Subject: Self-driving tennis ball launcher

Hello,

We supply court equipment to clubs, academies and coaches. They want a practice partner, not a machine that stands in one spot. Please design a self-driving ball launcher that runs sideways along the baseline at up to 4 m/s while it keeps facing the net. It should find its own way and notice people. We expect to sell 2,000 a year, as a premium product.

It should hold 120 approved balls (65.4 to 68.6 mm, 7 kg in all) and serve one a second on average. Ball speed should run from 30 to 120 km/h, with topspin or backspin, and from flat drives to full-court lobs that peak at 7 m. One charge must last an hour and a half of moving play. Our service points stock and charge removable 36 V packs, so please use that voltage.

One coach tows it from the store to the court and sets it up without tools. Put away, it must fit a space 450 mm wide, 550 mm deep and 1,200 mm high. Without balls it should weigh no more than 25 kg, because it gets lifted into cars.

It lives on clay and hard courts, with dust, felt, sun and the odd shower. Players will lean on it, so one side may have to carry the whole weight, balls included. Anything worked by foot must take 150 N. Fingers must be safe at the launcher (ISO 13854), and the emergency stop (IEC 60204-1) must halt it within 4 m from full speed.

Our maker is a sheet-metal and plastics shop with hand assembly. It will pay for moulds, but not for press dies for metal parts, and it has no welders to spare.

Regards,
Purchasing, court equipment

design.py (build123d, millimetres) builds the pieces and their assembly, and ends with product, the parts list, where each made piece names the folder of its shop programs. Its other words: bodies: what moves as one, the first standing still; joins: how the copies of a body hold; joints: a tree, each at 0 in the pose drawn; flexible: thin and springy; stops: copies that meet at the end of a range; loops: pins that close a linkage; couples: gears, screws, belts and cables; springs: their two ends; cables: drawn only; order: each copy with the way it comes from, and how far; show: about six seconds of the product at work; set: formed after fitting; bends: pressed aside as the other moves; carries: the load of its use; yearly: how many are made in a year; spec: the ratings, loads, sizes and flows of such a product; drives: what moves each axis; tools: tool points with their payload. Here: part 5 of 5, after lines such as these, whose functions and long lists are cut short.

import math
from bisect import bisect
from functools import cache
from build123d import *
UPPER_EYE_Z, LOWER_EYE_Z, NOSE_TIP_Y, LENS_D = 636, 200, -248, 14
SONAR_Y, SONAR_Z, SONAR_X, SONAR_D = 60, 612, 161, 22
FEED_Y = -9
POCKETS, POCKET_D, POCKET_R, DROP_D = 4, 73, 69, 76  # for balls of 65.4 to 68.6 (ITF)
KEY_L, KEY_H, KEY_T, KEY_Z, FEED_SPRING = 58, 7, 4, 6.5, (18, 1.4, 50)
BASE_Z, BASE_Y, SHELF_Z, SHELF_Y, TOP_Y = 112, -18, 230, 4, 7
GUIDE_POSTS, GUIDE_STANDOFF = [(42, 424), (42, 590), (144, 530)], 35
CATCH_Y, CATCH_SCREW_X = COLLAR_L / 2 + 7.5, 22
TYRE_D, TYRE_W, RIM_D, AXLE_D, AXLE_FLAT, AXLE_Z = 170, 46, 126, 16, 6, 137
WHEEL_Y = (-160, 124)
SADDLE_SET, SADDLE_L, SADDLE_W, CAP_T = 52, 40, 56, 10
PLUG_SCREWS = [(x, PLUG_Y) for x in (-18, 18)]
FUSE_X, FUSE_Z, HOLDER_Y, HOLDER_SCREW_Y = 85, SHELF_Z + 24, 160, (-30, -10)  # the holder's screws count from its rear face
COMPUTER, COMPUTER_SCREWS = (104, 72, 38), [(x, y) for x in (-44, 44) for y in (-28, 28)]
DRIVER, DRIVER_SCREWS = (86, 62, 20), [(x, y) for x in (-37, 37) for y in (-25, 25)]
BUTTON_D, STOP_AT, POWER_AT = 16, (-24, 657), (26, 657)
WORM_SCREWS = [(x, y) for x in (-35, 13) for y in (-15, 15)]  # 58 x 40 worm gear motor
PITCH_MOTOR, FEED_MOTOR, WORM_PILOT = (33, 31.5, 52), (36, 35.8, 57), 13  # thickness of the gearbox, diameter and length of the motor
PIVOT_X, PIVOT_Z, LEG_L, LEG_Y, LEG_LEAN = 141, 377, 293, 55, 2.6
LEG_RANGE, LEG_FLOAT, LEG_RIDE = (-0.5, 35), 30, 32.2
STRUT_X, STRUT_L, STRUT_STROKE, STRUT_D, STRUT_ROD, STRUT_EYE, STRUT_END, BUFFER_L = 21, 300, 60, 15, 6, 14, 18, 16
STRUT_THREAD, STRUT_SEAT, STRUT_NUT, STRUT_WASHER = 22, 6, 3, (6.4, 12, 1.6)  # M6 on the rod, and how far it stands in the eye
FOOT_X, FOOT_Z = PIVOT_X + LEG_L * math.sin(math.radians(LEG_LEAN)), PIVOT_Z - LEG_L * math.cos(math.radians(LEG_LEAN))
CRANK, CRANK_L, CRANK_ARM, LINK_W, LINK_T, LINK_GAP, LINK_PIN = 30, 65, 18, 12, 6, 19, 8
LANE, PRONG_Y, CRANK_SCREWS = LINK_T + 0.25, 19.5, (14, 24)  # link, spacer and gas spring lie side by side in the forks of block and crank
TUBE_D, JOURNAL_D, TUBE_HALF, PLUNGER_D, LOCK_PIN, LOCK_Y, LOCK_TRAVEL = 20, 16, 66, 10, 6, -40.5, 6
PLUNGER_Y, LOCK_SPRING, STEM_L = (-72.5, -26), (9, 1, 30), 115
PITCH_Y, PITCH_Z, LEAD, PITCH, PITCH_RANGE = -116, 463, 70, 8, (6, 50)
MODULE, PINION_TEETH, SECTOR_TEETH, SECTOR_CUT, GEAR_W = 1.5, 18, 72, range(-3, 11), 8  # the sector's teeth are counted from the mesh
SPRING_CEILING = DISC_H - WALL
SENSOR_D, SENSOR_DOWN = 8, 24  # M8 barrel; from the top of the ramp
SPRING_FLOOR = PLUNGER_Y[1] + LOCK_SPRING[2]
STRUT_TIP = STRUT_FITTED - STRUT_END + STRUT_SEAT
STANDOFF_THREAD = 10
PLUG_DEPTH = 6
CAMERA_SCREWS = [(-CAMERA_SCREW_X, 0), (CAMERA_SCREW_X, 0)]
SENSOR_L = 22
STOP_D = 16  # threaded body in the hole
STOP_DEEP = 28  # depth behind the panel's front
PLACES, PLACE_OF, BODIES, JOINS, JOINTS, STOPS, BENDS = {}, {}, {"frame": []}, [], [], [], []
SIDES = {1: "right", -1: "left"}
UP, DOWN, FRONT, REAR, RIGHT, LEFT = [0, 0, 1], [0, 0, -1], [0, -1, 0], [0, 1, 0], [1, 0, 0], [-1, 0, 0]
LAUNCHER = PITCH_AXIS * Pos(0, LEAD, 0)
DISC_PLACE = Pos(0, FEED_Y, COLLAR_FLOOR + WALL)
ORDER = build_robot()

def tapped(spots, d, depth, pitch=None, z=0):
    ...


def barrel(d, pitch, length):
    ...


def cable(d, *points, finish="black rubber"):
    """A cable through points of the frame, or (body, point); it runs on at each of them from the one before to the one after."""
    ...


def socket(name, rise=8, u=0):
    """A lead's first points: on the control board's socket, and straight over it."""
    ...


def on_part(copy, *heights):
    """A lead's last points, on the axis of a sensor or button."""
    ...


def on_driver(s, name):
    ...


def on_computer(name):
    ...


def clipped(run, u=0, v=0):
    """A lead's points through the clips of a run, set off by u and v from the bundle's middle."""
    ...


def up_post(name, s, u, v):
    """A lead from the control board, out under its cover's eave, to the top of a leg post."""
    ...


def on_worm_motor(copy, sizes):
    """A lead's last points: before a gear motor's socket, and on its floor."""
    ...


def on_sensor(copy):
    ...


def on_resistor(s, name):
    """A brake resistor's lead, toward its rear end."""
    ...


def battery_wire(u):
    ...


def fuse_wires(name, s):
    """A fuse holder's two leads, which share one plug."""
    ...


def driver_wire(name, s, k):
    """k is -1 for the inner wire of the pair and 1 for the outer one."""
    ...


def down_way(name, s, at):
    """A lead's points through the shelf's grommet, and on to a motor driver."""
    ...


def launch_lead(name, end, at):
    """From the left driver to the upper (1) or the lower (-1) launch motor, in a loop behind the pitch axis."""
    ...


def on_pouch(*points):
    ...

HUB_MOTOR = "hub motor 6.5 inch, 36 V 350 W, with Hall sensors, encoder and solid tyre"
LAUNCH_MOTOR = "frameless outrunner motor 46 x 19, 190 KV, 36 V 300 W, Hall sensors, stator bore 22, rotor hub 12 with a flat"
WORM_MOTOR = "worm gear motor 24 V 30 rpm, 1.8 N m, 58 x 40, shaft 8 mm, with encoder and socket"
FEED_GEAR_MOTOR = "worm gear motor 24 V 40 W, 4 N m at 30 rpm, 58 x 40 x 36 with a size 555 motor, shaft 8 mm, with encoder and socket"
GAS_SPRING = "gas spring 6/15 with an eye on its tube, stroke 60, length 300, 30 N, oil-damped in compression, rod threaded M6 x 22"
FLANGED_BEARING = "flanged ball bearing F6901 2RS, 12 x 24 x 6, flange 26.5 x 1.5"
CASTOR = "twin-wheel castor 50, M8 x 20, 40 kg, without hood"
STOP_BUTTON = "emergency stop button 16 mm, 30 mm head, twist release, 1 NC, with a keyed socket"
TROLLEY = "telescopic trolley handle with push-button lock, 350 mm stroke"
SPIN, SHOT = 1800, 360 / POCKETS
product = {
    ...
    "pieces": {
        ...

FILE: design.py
        "Left shell": {"folder": "left_shell", "material": "PC-ABS", "finish": "#a9adb8 plastic"},
        "Rear shell": {"folder": "rear_shell", "material": "PC-ABS", "finish": "#666b76 plastic"},
        "Hatch": {"folder": "hatch", "material": "PC-ABS", "finish": "#666b76 plastic"},
        "Deck": {"folder": "deck", "material": "PC-ABS", "finish": "#666b76 plastic"},
        "Collar": {"folder": "collar", "material": "PC-ABS", "finish": "#555a64 plastic"},
        "Feed disc": {"folder": "feed_disc", "material": "ABS", "finish": "black plastic"},
        "Disc ring": {"folder": "disc_ring", "material": "ABS", "finish": "black plastic"},
        "Feed dog": {"folder": "feed_dog", "material": "free-cutting steel 11SMnPb30", "finish": "zinc steel"},
        "Feed key": {"folder": "feed_key", "material": "mild steel S235", "finish": "zinc steel"},
        "Feed spring": {"folder": "feed_spring", "material": "stainless steel 304", "finish": "stainless steel"},
        "Feed guard": {"folder": "feed_guard", "material": "rubber EPDM", "finish": "black rubber"},
        "Guard clamp": {"folder": "guard_clamp", "material": "aluminium 5052-H32", "finish": "aluminium"},
        "Hopper floor": {"folder": "hopper_floor", "material": "ABS", "finish": "black plastic"},
        "Stirrer": {"folder": "stirrer", "material": "stainless steel 304", "finish": "stainless steel"},
        "Bag band": {"folder": "bag_band", "material": "fabric", "finish": "#54575f fabric"},
        "Right panel": {"folder": "right_panel", "material": "foam", "finish": "#d2d4de fabric"},
        "Left panel": {"folder": "left_panel", "material": "foam", "finish": "#d2d4de fabric"},
        "Window": {"folder": "window", "material": "PC", "finish": "#6a3fb5 plastic"},
        "Pouch": {"folder": "pouch", "material": "fabric", "finish": "black fabric"},
        "Right zip": {"bought": "coil zip No. 8 with binding and piping, 1.3 m", "material": "fabric", "finish": "#6f727c fabric", "grams": 45},
        "Left zip": {"bought": "coil zip No. 8 with binding and piping, 1.3 m, left hand", "material": "fabric", "finish": "#6f727c fabric", "grams": 45},
        "Side patch": {"bought": "webbing patch 76 x 16", "material": "fabric", "finish": "#3f434c fabric", "grams": 2},
        "Right strap": {"bought": "padded webbing strap 36 x 4", "material": "fabric", "finish": "black fabric", "grams": 30},
        "Left strap": {"bought": "padded webbing strap 36 x 4, left hand", "material": "fabric", "finish": "black fabric", "grams": 30},
        "Striker": {"bought": "spear striker for a grab catch, holes 56 x 13", "material": "zinc", "finish": "chrome", "grams": 24},
        "Catch": {"bought": "sprung two-jaw grab catch, 60 N", "material": "zinc", "finish": "blackened steel", "grams": 38, "threads": tapped([(s * CATCH_SCREW_X, 0) for s in SIDES], 3, 7)},
        "Side plate": {"folder": "side_plate", "material": "aluminium 5052-H32", "finish": "black paint"},
        "Base pan": {"folder": "base_pan", "material": "aluminium 5052-H32", "finish": "black paint"},
        "Shelf": {"folder": "shelf", "material": "aluminium 5052-H32", "finish": "aluminium"},
        "Top plate": {"folder": "top_plate", "material": "aluminium 5052-H32", "finish": "aluminium"},
        "Cross member": {"folder": "cross_member", "material": "aluminium 5052-H32", "finish": "black paint"},
        "Rear member": {"folder": "rear_member", "material": "aluminium 5052-H32", "finish": "aluminium"},
        "Camera spine": {"folder": "camera_spine", "material": "aluminium 5052-H32", "finish": "aluminium"},
        "Leg post": {"folder": "leg_post", "material": "aluminium 5052-H32", "finish": "black paint"},
        "Ball guide": {"folder": "ball_guide", "material": "aluminium 5052-H32", "finish": "black paint"},
        "Axle saddle": {"folder": "axle_saddle", "material": "aluminium 6063-T6", "finish": "aluminium"},
        "Axle cap": {"folder": "axle_cap", "material": "mild steel S235", "finish": "zinc steel"},
        "Battery dock": {"folder": "battery_dock", "material": "aluminium 5052-H32", "finish": "aluminium"},
        "Ball deflector": {"folder": "ball_deflector", "material": "aluminium 5052-H32", "finish": "black paint"},
        "Ball baffle": {"folder": "ball_baffle", "material": "aluminium 5052-H32", "finish": "black paint"},
        "Control board": {"folder": "control_board", "material": "FR4", "finish": "green plastic"},
        "Board cover": {"folder": "board_cover", "material": "PC-ABS V0", "finish": "black plastic"},
        "Hub stator": {"bought": HUB_MOTOR, "material": "steel", "finish": "steel", "grams": 1250},
        "Hub rotor": {"bought": HUB_MOTOR, "material": "aluminium", "finish": "#3c4049 paint", "grams": 1050},
        "Tyre": {"bought": HUB_MOTOR, "material": "rubber", "finish": "black rubber", "grams": 450},
        "Motor cheek": {"folder": "motor_cheek", "material": "aluminium 5052-H32", "finish": "black paint"},
        "Bearing cheek": {"folder": "bearing_cheek", "material": "aluminium 5052-H32", "finish": "black paint"},
        "Stator hub": {"folder": "stator_hub", "material": "aluminium 6061-T6", "finish": "black paint"},
        "Wheel hood": {"folder": "wheel_hood", "material": "PC", "finish": "black plastic"},
        "Wheel apron": {"folder": "wheel_apron", "material": "aluminium 6063-T6", "finish": "black paint"},
        "Tie bar": {"folder": "tie_bar", "material": "aluminium 5052-H32", "finish": "black paint"},
        "Rail blade": {"folder": "rail_blade", "material": "aluminium 5052-H32", "finish": "black paint"},
        "Rail spacer": {"folder": "rail_spacer", "material": "aluminium 6061-T6", "finish": "black paint"},
        "Wheel shaft": {"folder": "wheel_shaft", "material": "free-cutting steel 11SMnPb30", "finish": "blackened steel"},
        "Wheel core": {"folder": "wheel_core", "material": "PA6-GF30", "finish": "black plastic"},
        "Tread": {"folder": "tread", "material": "rubber NR", "finish": "#3d3f45 rubber"},
        "Trunnion": {"folder": "trunnion", "material": "aluminium 6061-T6", "finish": "black paint"},
        "Pitch sector": {"folder": "pitch_sector", "material": "PA6-GF30", "finish": "black plastic"},
        "Pinion": {"folder": "pinion", "material": "free-cutting steel 11SMnPb30", "finish": "blackened steel"},
        "Pitch bracket": {"folder": "pitch_bracket", "material": "aluminium 5052-H32", "finish": "black paint"},
        "Pitch post": {"folder": "pitch_post", "material": "aluminium 6061-T6", "finish": "aluminium"},
        "Launch stator": {"bought": LAUNCH_MOTOR, "material": "steel", "finish": "black paint", "grams": 80},
        "Launch rotor": {"bought": LAUNCH_MOTOR, "material": "steel", "finish": "steel", "grams": 70},
        "Worm motor": {"bought": WORM_MOTOR, "material": "zinc alloy", "finish": "zinc alloy", "grams": 400, "threads": tapped(WORM_SCREWS, 4, -6)},
        "Worm motor shaft": {"bought": WORM_MOTOR, "material": "steel", "finish": "steel", "grams": 19},
        "Feed motor": {"bought": FEED_GEAR_MOTOR, "material": "zinc alloy", "finish": "zinc alloy", "grams": 500, "threads": tapped(WORM_SCREWS, 4, -6)},
        "Feed motor shaft": {"bought": FEED_GEAR_MOTOR, "material": "steel", "finish": "steel", "grams": 19},
        "Pivot block": {"folder": "pivot_block", "material": "aluminium 6063-T6", "finish": "#4a4e57 paint"},
        "Pivot tube": {"folder": "pivot_tube", "material": "free-cutting steel 11SMnPb30", "finish": "nickel"},
        "Lock plunger": {"folder": "lock_plunger", "material": "free-cutting steel 11SMnPb30", "finish": "nickel"},
        "Knob stem": {"folder": "knob_stem", "material": "free-cutting steel 11SMnPb30", "finish": "zinc steel"},
        "Lock spring": {"folder": "lock_spring", "material": "stainless steel 304", "finish": "stainless steel"},
        "Knob": {"folder": "knob", "material": "ASA", "finish": "#7a4fd0 plastic"},
        "Leg head": {"folder": "leg_head", "material": "aluminium A380", "finish": "#7b808c paint"},
        "Leg tube": {"folder": "leg_tube", "material": "aluminium 6063-T6", "finish": "#8a8f9a paint"},
        "Leg socket": {"folder": "leg_socket", "material": "aluminium A380", "finish": "#7b808c paint"},
        "Foot tube": {"folder": "foot_tube", "material": "aluminium 6063-T6", "finish": "#3f434c paint"},
        "Foot crank": {"folder": "foot_crank", "material": "aluminium 6063-T6", "finish": "#3f434c paint"},
        "Foot link": {"folder": "foot_link", "material": "mild steel S235", "finish": "black paint"},
        "Foot end": {"folder": "foot_end", "material": "aluminium 6063-T6", "finish": "#3f434c paint"},
        "Foot cap": {"folder": "foot_cap", "material": "PC-ABS", "finish": "#9aa0ad plastic"},
        "Castor nut": {"folder": "castor_nut", "material": "aluminium 6061-T6", "finish": "aluminium"},
        "Toe lever": {"folder": "toe_lever", "material": "PA6-GF30", "finish": "#8a8f9a plastic"},
        "Toe bar": {"folder": "toe_bar", "material": "alloy steel 42CrMo4", "finish": "black paint"},
        "Strut tube": {"bought": GAS_SPRING, "material": "mild steel S235", "finish": "black paint", "grams": 100},
        "Strut rod": {"bought": GAS_SPRING, "material": "steel", "finish": "blackened steel", "grams": 28, "threads": [{"male": True, "d": STRUT_ROD, "pitch": 1, "from": [0, 0, STRUT_TIP - STRUT_THREAD], "to": [0, 0, STRUT_TIP]}]},
        "Strut eye": {"bought": "gas spring eye M6, hole 8.1, 6 thick, 18 long", "material": "steel", "finish": "zinc steel", "grams": 8, "threads": tapped([(0, 0)], STRUT_ROD, -STRUT_SEAT, 1, STRUT_END)},
        "Strut buffer": {"bought": "hollow rubber buffer 6 x 15 x 16, 40 N/mm", "material": "rubber", "finish": "black rubber", "grams": 2.4},
        "Castor stem": {"bought": CASTOR, "material": "zinc steel", "finish": "zinc steel", "grams": 22, "threads": [{"male": True, "d": 8, "pitch": 1.25, "from": [0, 0, 0], "to": [0, 0, 20]}]},
        "Castor body": {"bought": CASTOR, "material": "pa6", "finish": "#3f434c plastic", "grams": 34},
        "Castor wheels": {"bought": CASTOR, "material": "pa6", "finish": "#4a4e57 plastic", "grams": 52},
        "Rod guide": {"bought": TROLLEY, "material": "aluminium", "finish": "#555a64 plastic", "grams": 330},
        "Pull rod": {"bought": TROLLEY, "material": "aluminium", "finish": "#8a8f9a plastic", "grams": 290},
        "Battery": {"bought": "lithium-ion pack 36 V 7 Ah, 40 A steady and 60 A peak, with protection board, thermistor and latch", "material": "ABS", "finish": "black plastic", "grams": 1200},
        "Battery plug": {"bought": "battery dock connector, 2 poles, 60 A", "material": "PA6", "finish": "black plastic", "grams": 30, "threads": tapped([(x, 0) for x, _ in PLUG_SCREWS], 3, 7)},
        "Fuse holder": {"bought": "holder for a MAXI blade fuse, 60 A 58 V, with two leads of 6 mm2", "material": "PA6", "finish": "black plastic", "grams": 34,
                        "threads": [{"male": False, "d": 3, "pitch": 0.5, "from": [0, SHELF_Z - FUSE_Z, z], "to": [0, SHELF_Z - FUSE_Z + 7, z]} for z in HOLDER_SCREW_Y]},

        "Drive fuse": {"bought": "MAXI blade fuse 40 A 58 V", "material": "PA6", "finish": "orange plastic", "grams": 5.7},
        "Launch fuse": {"bought": "MAXI blade fuse 25 A 58 V", "material": "PA6", "finish": "grey plastic", "grams": 5.7},
        "Fuse cap": {"bought": "splash cap for a MAXI fuse holder", "material": "rubber", "finish": "black rubber", "grams": 3},
        "Motor driver": {"bought": "dual FOC brushless driver 36 V 2 x 25 A with CAN, stop input, supply current limit, soft start and a brake chopper set to 43 V, in an aluminium case", "material": "aluminium", "finish": "black paint", "grams": 170, "threads": tapped(DRIVER_SCREWS, 3, 7)},
        "Brake resistor": {"bought": "aluminium-cased brake resistor 1.5 ohm 40 W, 1 kJ a pulse, 70 x 30 x 10, with two leads", "material": "aluminium", "finish": "aluminium", "grams": 35},
        "Vision computer": {"bought": "embedded vision computer 12 V 15 W with radio and inertial sensor, in a finned case", "material": "aluminium", "finish": "black paint", "grams": 330, "threads": tapped(COMPUTER_SCREWS, 3, 7)},
        "Camera": {"bought": "USB camera module 5 V, 1080p at 60 frames a second, M12 lens", "material": "aluminium", "finish": "black plastic", "grams": 32, "threads": tapped(CAMERA_SCREWS, 3, 7)},
        "Sonar": {"bought": "waterproof ultrasonic sensor 5 V 40 kHz, M22 x 1", "material": "ABS", "finish": "black plastic", "grams": 16, "threads": barrel(SONAR_D, 1, -12)},
        "Home sensor": {"bought": "Hall proximity sensor M8 x 1, 5 V, with connector", "material": "brass", "finish": "nickel", "grams": 10, "threads": barrel(SENSOR_D, 1, SENSOR_L)},
        "Index sensor": {"bought": "Hall proximity sensor M8 x 1, 5 V, with connector", "material": "brass", "finish": "nickel", "grams": 10, "threads": barrel(SENSOR_D, 1, SENSOR_L)},
        "Ball sensor": {"bought": "diffuse photoelectric sensor M8 x 1, 5 V, with connector", "material": "brass", "finish": "nickel", "grams": 10, "threads": barrel(SENSOR_D, 1, SENSOR_L)},
        "Bag switch": {"bought": "reed switch M8 x 1, 1 NO, 48 V 0.5 A, with connector", "material": "brass", "finish": "nickel", "grams": 10, "threads": barrel(SENSOR_D, 1, SENSOR_L)},
        "Stop body": {"bought": STOP_BUTTON, "material": "pa6", "finish": "black plastic", "grams": 5, "threads": [{"male": True, "d": STOP_D, "pitch": 1, "from": [0, 0, -9.5], "to": [0, 0, -0.5]}]},
        "Stop head": {"bought": STOP_BUTTON, "material": "pa6", "finish": "red plastic", "grams": 6},
        "Stop nut": {"bought": STOP_BUTTON, "material": "pa6", "finish": "grey plastic", "grams": 1.5, "threads": tapped([(0, 0)], STOP_D, 3.9, 1, -5.9)},
        "Stop contacts": {"bought": STOP_BUTTON, "material": "pa6", "finish": "grey plastic", "grams": 5},
        "Power button": {"bought": "latching push button 16 mm, 48 V 3 A", "material": "stainless steel", "finish": "steel", "grams": 18, "threads": barrel(BUTTON_D, 1, -12)},
        "Sonar nut": {"bought": "thin panel nut M22x1, hexagon 25, 3 thick, brass", "material": "brass", "finish": "nickel", "grams": 4, "threads": tapped([(0, 0)], SONAR_D, 3, 1)},
        "Button nut": {"bought": "thin panel nut M16x1, hexagon 19, 2.5 thick, brass", "material": "brass", "finish": "nickel", "grams": 2.3, "threads": tapped([(0, 0)], BUTTON_D, 2.5, 1)},
        "Grommet": {"bought": "rubber grommet for a 40 mm hole, 40 x 32, 2 mm panel", "material": "rubber", "finish": "black rubber", "grams": 6.9, "flexible": True},
        "Cable clip 6": {"bought": "nylon P-clip 6 mm, 10 wide, M4, black", "material": "pa6", "finish": "black plastic", "grams": 0.6, "flexible": True},
        "Cable clip 8": {"bought": "nylon P-clip 8 mm, 10 wide, M4, black", "material": "pa6", "finish": "black plastic", "grams": 0.7, "flexible": True},
        "Cable clip 10": {"bought": "nylon P-clip 10 mm, 10 wide, M4, black", "material": "pa6", "finish": "black plastic", "grams": 0.85, "flexible": True},
        "Sensor nut": {"bought": "ISO4035 M8x1"},
        "Magnet": {"bought": "MAGNET 6x3"},
        "Bearing outer ring": {"bought": "BEARING 6901"},
        "Bearing inner ring": {"bought": "BEARING 6901"},
        "Flanged outer ring": {"bought": FLANGED_BEARING, "material": "steel", "finish": "steel", "grams": 8},
        "Flanged inner ring": {"bought": FLANGED_BEARING, "material": "steel", "finish": "steel", "grams": 4},
        "Pitch bush": {"bought": "flanged plain bush 12 x 14 x 9, flange 20, plastic", "material": "filled pa6", "finish": "dark grey plastic", "grams": 0.8},
        "Foot bush": {"folder": "foot_bush", "material": "acetal (POM)", "finish": "#b4b9c4 plastic"},
        "Pivot bush": {"bought": "wrapped composite bush 16 x 18 x 15", "material": "mild steel strip with sintered bronze and PTFE lining", "finish": "tin-plated steel", "grams": 6},
        "Thrust washer": {"bought": "ptfe washer 30 x 42 x 1", "material": "PTFE", "finish": "white plastic", "grams": 1.5},
        "Circlip 12": {"bought": "shaft circlip DIN 471 12 x 1, groove 11.5 x 1.1", "material": "spring steel", "finish": "blackened steel", "grams": 0.5, "flexible": True},
        "Circlip 16": {"bought": "shaft circlip DIN 471 16 x 1, groove 15.2 x 1.1", "material": "spring steel", "finish": "blackened steel", "grams": 0.8, "flexible": True},
        "Circlip 20": {"bought": "shaft circlip DIN 471 20 x 1.2, groove 19 x 1.3", "material": "spring steel", "finish": "blackened steel", "grams": 1.3, "flexible": True},
        "Stop pin": {"bought": "hardened dowel pin 8 m6 x 120, steel, ISO 8734", "material": "hardened steel, 60 HRC", "finish": "ground steel", "grams": 47},
        "Crank pin": {"bought": "ISO2338 8x60"},
        "Strut pin": {"bought": "ISO2338 8x60"},
        "Link spacer": {"bought": "round spacer M8 x 6, bore 8.2, outside 14, nylon", "material": "pa6", "finish": "black plastic", "grams": 0.7},
        "Parallel key": {"bought": "parallel key DIN6885 A 6 x 6 x 14, steel C45", "material": "steel C45", "finish": "steel", "grams": 3.6},
        "Lock pin": {"bought": "hardened dowel pin 6 m6 x 50, steel, ISO 8734", "material": "hardened steel, 60 HRC", "finish": "ground steel", "grams": 11},
        "Spring pin 5x32": {"bought": "spring pin ISO 8752 5 x 32", "material": "spring steel", "finish": "blackened steel", "grams": 3.2},
        "Spring pin 5x40": {"bought": "spring pin ISO 8752 5 x 40", "material": "spring steel", "finish": "blackened steel", "grams": 4},
        "Spring pin 4x24": {"bought": "spring pin ISO 8752 4 x 24", "material": "spring steel", "finish": "blackened steel", "grams": 1.5},
        "Standoff M4x35": {"bought": "hexagon standoff M4 x 35, female-female, 7 across flats, brass", "material": "brass", "finish": "brass", "grams": 10.5, "threads": tapped([(0, 0)], 4, STANDOFF_THREAD) + tapped([(0, 0)], 4, -STANDOFF_THREAD, z=GUIDE_STANDOFF)},
        "Stud M5x16": {"bought": "ROD M5x16"},
        "Washer M4": {"bought": "ISO7089 M4"},
        "Washer M6": {"bought": "ISO7089 M6"},
        "Thin nut M6": {"bought": "ISO4035 M6"},
        "Knob washer": {"bought": "large washer ISO 7093 M5, 5.3 x 15 x 1.2", "material": "stainless steel", "finish": "steel", "grams": 1.5},
        "Blind rivet": {"bought": "blind rivet 3.2 x 10, large flange 9.5, aluminium, grip 5 to 7", "material": "aluminium", "finish": "black paint", "grams": 0.5, "set": True},
        "Board standoff": {"bought": "STANDOFF M3x10"},
        "Clinch nut M3": {"bought": "CLINCH M3"},
        "Clinch nut M4": {"bought": "CLINCH M4"},
        "Clinch nut M6": {"bought": "CLINCH M6"},
        "Lock nut M3": {"bought": "ISO10511 M3"},
        "Lock nut M4": {"bought": "ISO10511 M4"},
        "Lock nut M5": {"bought": "ISO7040 M5"},
        "Screw M3x6": {"bought": "ISO7380 M3x6"},
        "Screw M3x8": {"bought": "ISO7380 M3x8"},
        "Screw M3x10": {"bought": "ISO7380 M3x10"},
        "Screw M4x8": {"bought": "ISO7380 M4x8"},
        "Screw M4x10": {"bought": "ISO7380 M4x10"},
        "Screw M4x12": {"bought": "ISO7380 M4x12"},
        "Screw M4x14": {"bought": "ISO7380 M4x14"},
        "Screw M5x12": {"bought": "ISO4762 M5x12", "finish": "zinc steel"},
        "Shoulder screw 6x90": {"bought": "shoulder screw 6 x 90, M5, 12.9", "material": "steel", "finish": "blackened steel", "grams": 24, "threads": [{"male": True, "d": 5, "pitch": 0.8, "from": [0, 0, -90], "to": [0, 0, -99.5]}]},
        "Screw M6x20": {"bought": "ISO4762 M6x20", "finish": "zinc steel"},
        "Screw M6x45": {"bought": "ISO4762 M6x45", "finish": "zinc steel"},
        "Tapping screw 2.9x9.5": {"bought": "TAPPING 2.9x9.5"},
        "Tapping screw 2.9x13": {"bought": "TAPPING 2.9x13"},
        "Tapping screw 3.5x13": {"bought": "TAPPING 3.5x13"},
        "Set screw M4x5": {"bought": "ISO4026 M4x5"},
        "Set screw M4x6": {"bought": "ISO4026 M4x6"},
        "Set screw M4x8": {"bought": "ISO4026 M4x8"},
    },
    "bodies": BODIES,
    "joins": JOINS,
    "joints": JOINTS,
    "stops": STOPS,
    "loops": [{"between": [f"{side} {part}", f"{side} foot"], "at": [s * (FOOT_X - CRANK), s * y, FOOT_Z], "axis": REAR} for s, side in SIDES.items() for part, y in (("link", -LANE), ("strut rod", LANE))],
    "bends": BENDS,
    "couples": [{"follows": "pinion", "drive": "pitch", "ratio": -SECTOR_TEETH / PINION_TEETH, "between": ["Pinion-1", "Pitch sector-1"]}],
    "springs": [*[{"copy": f"Lock spring-{k + 1}", "from": ["frame", [s * PIVOT_X, SPRING_FLOOR, PIVOT_Z]], "to": [f"{side} lock", [s * PIVOT_X, PLUNGER_Y[1], PIVOT_Z]]} for k, (s, side) in enumerate(SIDES.items())],
                {"copy": "Feed spring-1", "from": ["feed disc", list((DISC_PLACE * Pos(0, 0, SPRING_CEILING)).position)], "to": ["feed key", list((DISC_PLACE * Pos(0, 0, KEY_Z + KEY_H)).position)]}],
    "drives": [
        *[{"joint": joint, "by": [f"Hub stator-{k}", f"Hub rotor-{k}"], "rated": 7, "peak": 14, "speed": 2700} for k, joint in ((1, "front wheel"), (2, "rear wheel"))],  # 4 m/s
        *[{"joint": joint, "by": [f"Launch stator-{k}", f"Launch rotor-{k}"], "rated": 0.4, "peak": 1, "speed": 36000} for k, joint in ((1, "upper wheel"), (2, "lower wheel"))],  # 41 m/s at the tread
        {"joint": "pitch", "by": ["Worm motor-1", "Worm motor shaft-1"], "rated": 6.2, "peak": 6.2, "speed": 40, "brake": True},  # the bridge's 0.85 A, less 0.2 A of no load and 8% in the mesh; the worm locks itself
        {"joint": "feed", "by": ["Feed motor-1", "Feed motor shaft-1"], "rated": 4, "peak": 5, "speed": 180},  # a ball every 0.5 s; the peak is at the bridge's limit of 1.9 A
    ],
    "tools": [{"on": "Bearing cheek-1", "at": list(LAUNCHER.position), "payload_kg": 0.058}, {"on": "Collar-1", "at": [0, FEED_Y, 850], "payload_kg": 7}],
    # 36 V: the battery (7 Ah, 40 A steady, 60 A peak). Its protection board guards the short 2 x 6 mm2 to the board's inlet of 80 A.
    #   There each rail goes out and back through its own fuse, in a holder of 60 A. The power button switches the 12 V converter, behind a 3 A fuse.
    # 36 V drive rail: a 40 A fuse, XT90 plugs and a relay of 80 A at 110 V DC, to the right driver and the hub motors. The driver takes 35 A at most, which gives peak torque up to 3 m/s.
    # 36 V launch rail: a 25 A fuse, XT60 plugs and a second such relay, to the left driver and the launch motors. It takes 20 A at most: rated torque at full speed, and peak up to 2900 rpm.
    #   Each driver has 2 x 6 mm2, and a bus lead with CAN and RUN; each motor cable has three phases and the Hall and encoder wires.
    #   Each driver's chopper has a resistor of its own, which takes up to 1.2 kW at 43 V when the pack is full or cut off; a suppressor on each rail takes the spikes.
    # 24 V, 2.8 A: a 3 A fuse and a converter that RUN enables, to the two bridges of the pitch and feed motors (six wires each, with the encoder).
    # Stop (category 1, IEC 60204): the stop button and the bag switch take RUN away. The small motors go dead, and the drivers brake within 2.7 m from top speed on a hard court, 3.4 m on clay.
    #   After about 2.5 s, when the robot stands, both relays drop, and lay each rail on its second brake resistor. With no power at all they do so at once, and the robot then stops within 4 m.
    # 12 V, 1.7 A: the board's converter, for the vision computer, the relays' coils and the stop circuit.
    # 5 V, 0.3 A: a converter from 12 V, for the sonars and the ball, home and index sensors, each on its own socket. The cameras take 5 V by USB from the computer. 3.3 V: controller and CAN.
    "cables": [
        *map(battery_wire, SIDES),
        *fuse_wires("drive fuse", 1),
        *fuse_wires("launch fuse", -1),
        *[driver_wire(name, s, k) for s, name in ((1, "drive power"), (-1, "launch power")) for k in (-1, 1)],
        *[cable(3, *socket(name), (s * 71, -66, 263), (s * 66, -38, 264), (s * 60, -12, 258), *down_way("bus", s, (1, 9))) for s, name in ((1, "drive bus"), (-1, "launch bus"))],
        *[cable(4, *socket(name), (s * 61, -74, 266), (s * 62, -38, 267), (s * 55, -12, 261), (s * 52, -6, SHELF_Z + 8), (s * 52, -6, SHELF_Z - 10), (s * 52, -18, 208), (s * 55, -38, 216),
                *on_resistor(s, "relay")) for s, name in ((1, "drive brake"), (-1, "launch brake"))],
        *[cable(4, *on_resistor(s, "chopper")[::-1], (s * 27, -43, 215), (s * 44, -40, 196 - 14 * s), (s * 60, -40, 184 - 19 * s), *on_driver(s, "brake")) for s in SIDES],
        cable(4, *socket("computer"), (69, -84, 272), (56, -54, 275), (48, -24, 273), (46, -12, 258), (46, -12, 222), (41, -14, 190), *on_computer("board")),
        cable(6, (0, WHEEL_Y[0] + SADDLE_SET + 22, AXLE_Z), (2, -78, 138), (14, -68, 148), (36, -63, 170), (58, -52, 181), *on_driver(1, "first motor")),
        cable(6, (0, WHEEL_Y[1] - SADDLE_SET - 22, AXLE_Z), (2, 42, 138), (14, 32, 148), (36, 27, 170), (58, 13, 181), *on_driver(1, "second motor")),
        launch_lead("first motor", -1, (6, -9)),
        launch_lead("second motor", 1, (8, 3)),
        cable(4, *socket("pitch motor"), (23, -115, 267), (34, -70, 274), (38, -38, 274), (41, -26, 277), (51, -21, 285), (62, -27, 293), (70, -42, 297), (81, -72, 298), *on_worm_motor("Worm motor-1", PITCH_MOTOR)),
        cable(3, *socket("home sensor"), (52, -116, 268), (70, -80, 273), (71, -36, 274), (71, -26, 278), (71, -22, 288), (71, -27, 299), (74, -38, 308), (86, -52, 324), (92, -54, 410), (93, -68, 430), (91, -81, 434), *on_sensor("Home sensor-1")),
        cable(4, *socket("feed motor"), (-16, -115, 267), (-30, -70, 274), (-32, -38, 274), (-35, -26, 277), (-45, -21, 285), (-55, -28, 293), (-61, -44, 297), (-72, -100, 298), (-80, -138, 298), (-87, -154, 309), *clipped("front", 2),
              (-86, -152, 565), (-66, -130, 610), (-44, -115, 630), *on_worm_motor("Feed motor-1", FEED_MOTOR)),
        cable(3, *up_post("ball sensor", -1, 1.6, 1.6), (-76, 14, 600), (-72, 32, 610), (-78, 80, 622), (-76, 126, 634), (-58, 143, 643), (-16, 147, 644), *on_sensor("Ball sensor-1")),
        cable(3, *up_post("index sensor", -1, 0, -3.4), (-80, -5, 600), *on_sensor("Index sensor-1")),
        *[cable(3, *up_post(f"{side} sonar", s, 2.6 * (s < 0), -1.5), (s * 77, 12, 592), (s * 72, 28, 600), (s * 78, 50, 602), (s * 100, 70, 598), *on_part(f"Sonar-{k}", -32, PLUG_DEPTH - 22)) for k, (s, side) in enumerate(SIDES.items(), 1)],
        cable(3, *up_post("bag switch", 1, 0, 1.5), (82, -7, 604), *on_sensor("Bag switch-1")),
        cable(3, *up_post("stop button", -1, -1.6, 1.6), (-76, 12, 604), (-72, 32, 615), (-82, 80, 626), (-79, 134, 636), (-62, 141, 646), (-36, 138, 656), *on_part("Stop contacts-1", -STOP_DEEP - 3, PLUG_DEPTH - STOP_DEEP)),
        cable(3, *up_post("power button", -1, -2.6, -1.5), (-76, 12, 608), (-72, 32, 620), (-85, 80, 629), (-82, 138, 640), (-58, 153, 644), (0, 153, 644), (9, 137, 655), (19, 131.5, 657), *on_part("Power button-1", -31, PLUG_DEPTH - 28)),
        cable(4, *on_computer("upper camera")[::-1], (-44, -14, 190), (-46, -12, 222), (-46, -12, 262), (-50, -22, 285), (-60, -52, 292), (-76, -130, 296), (-87, -160, 310), *clipped("front", -2), (-84, -162, 565), (-52, -165, 612), (-36, -165, 633),
              (-18, -165, UPPER_EYE_Z), (PLUG_DEPTH - 15, -165, UPPER_EYE_Z)),
        cable(4, *on_computer("lower camera")[::-1], (26, -44, 180), (60, -78, 190), (84, -130, 192), (84, -184, 195), (52, -203, 199), (18, -203, LOWER_EYE_Z), (15 - PLUG_DEPTH, -203, LOWER_EYE_Z)),
        cable(2, (102, -110, 136), (105, -104, 118), (108, -92, 98), (110, -90, 46), finish="chrome"),  # the chain that drains static charge
        *[cable(3, *on_pouch((s * 76, 62, 3), (s * 70, 58, 28), (s * 40, 34, 39 + s), (-s * 40, -34, 39 + s), (-s * 70, -58, 28), (-s * 76, -62, 3))) for s in SIDES],  # the pouch's elastic cords
    ],
    "order": ORDER,
    "show": [
        {"move": {"left lock": LOCK_TRAVEL, "right lock": LOCK_TRAVEL}, "seconds": 0.3},
        {"move": {"left leg": LEG_RIDE, "right leg": LEG_RIDE}, "seconds": 1.2},
        {"move": {"left lock": 0, "right lock": 0}, "seconds": 0.3},
        {"move": {"front wheel": 360, "rear wheel": 360, "pitch": PITCH_RANGE[0] - PITCH, "upper wheel": SPIN, "lower wheel": SPIN, "feed": SHOT}, "seconds": 1.4},
        {"move": {"front wheel": -160, "rear wheel": -200, "pitch": PITCH_RANGE[1] - PITCH, "upper wheel": 2 * SPIN, "lower wheel": 2 * SPIN, "feed": 3 * SHOT}, "seconds": 1.8},
        {"move": {"front wheel": 0, "rear wheel": 0, "pitch": 0, "upper wheel": 3 * SPIN, "lower wheel": 3 * SPIN, "feed": POCKETS * SHOT}, "seconds": 1.2},
    ],
    "carries": [{"on": ["Collar-1"], "newtons": 70}],  # 120 balls
    "spec": {"size": [337, 458, 1068], "grams": 25000, "volts": 36,
             "loads": [{"joint": "right leg", "newton_metres": 54}, {"on": "Toe bar-1", "newtons": 150, "way": RIGHT}]},
}
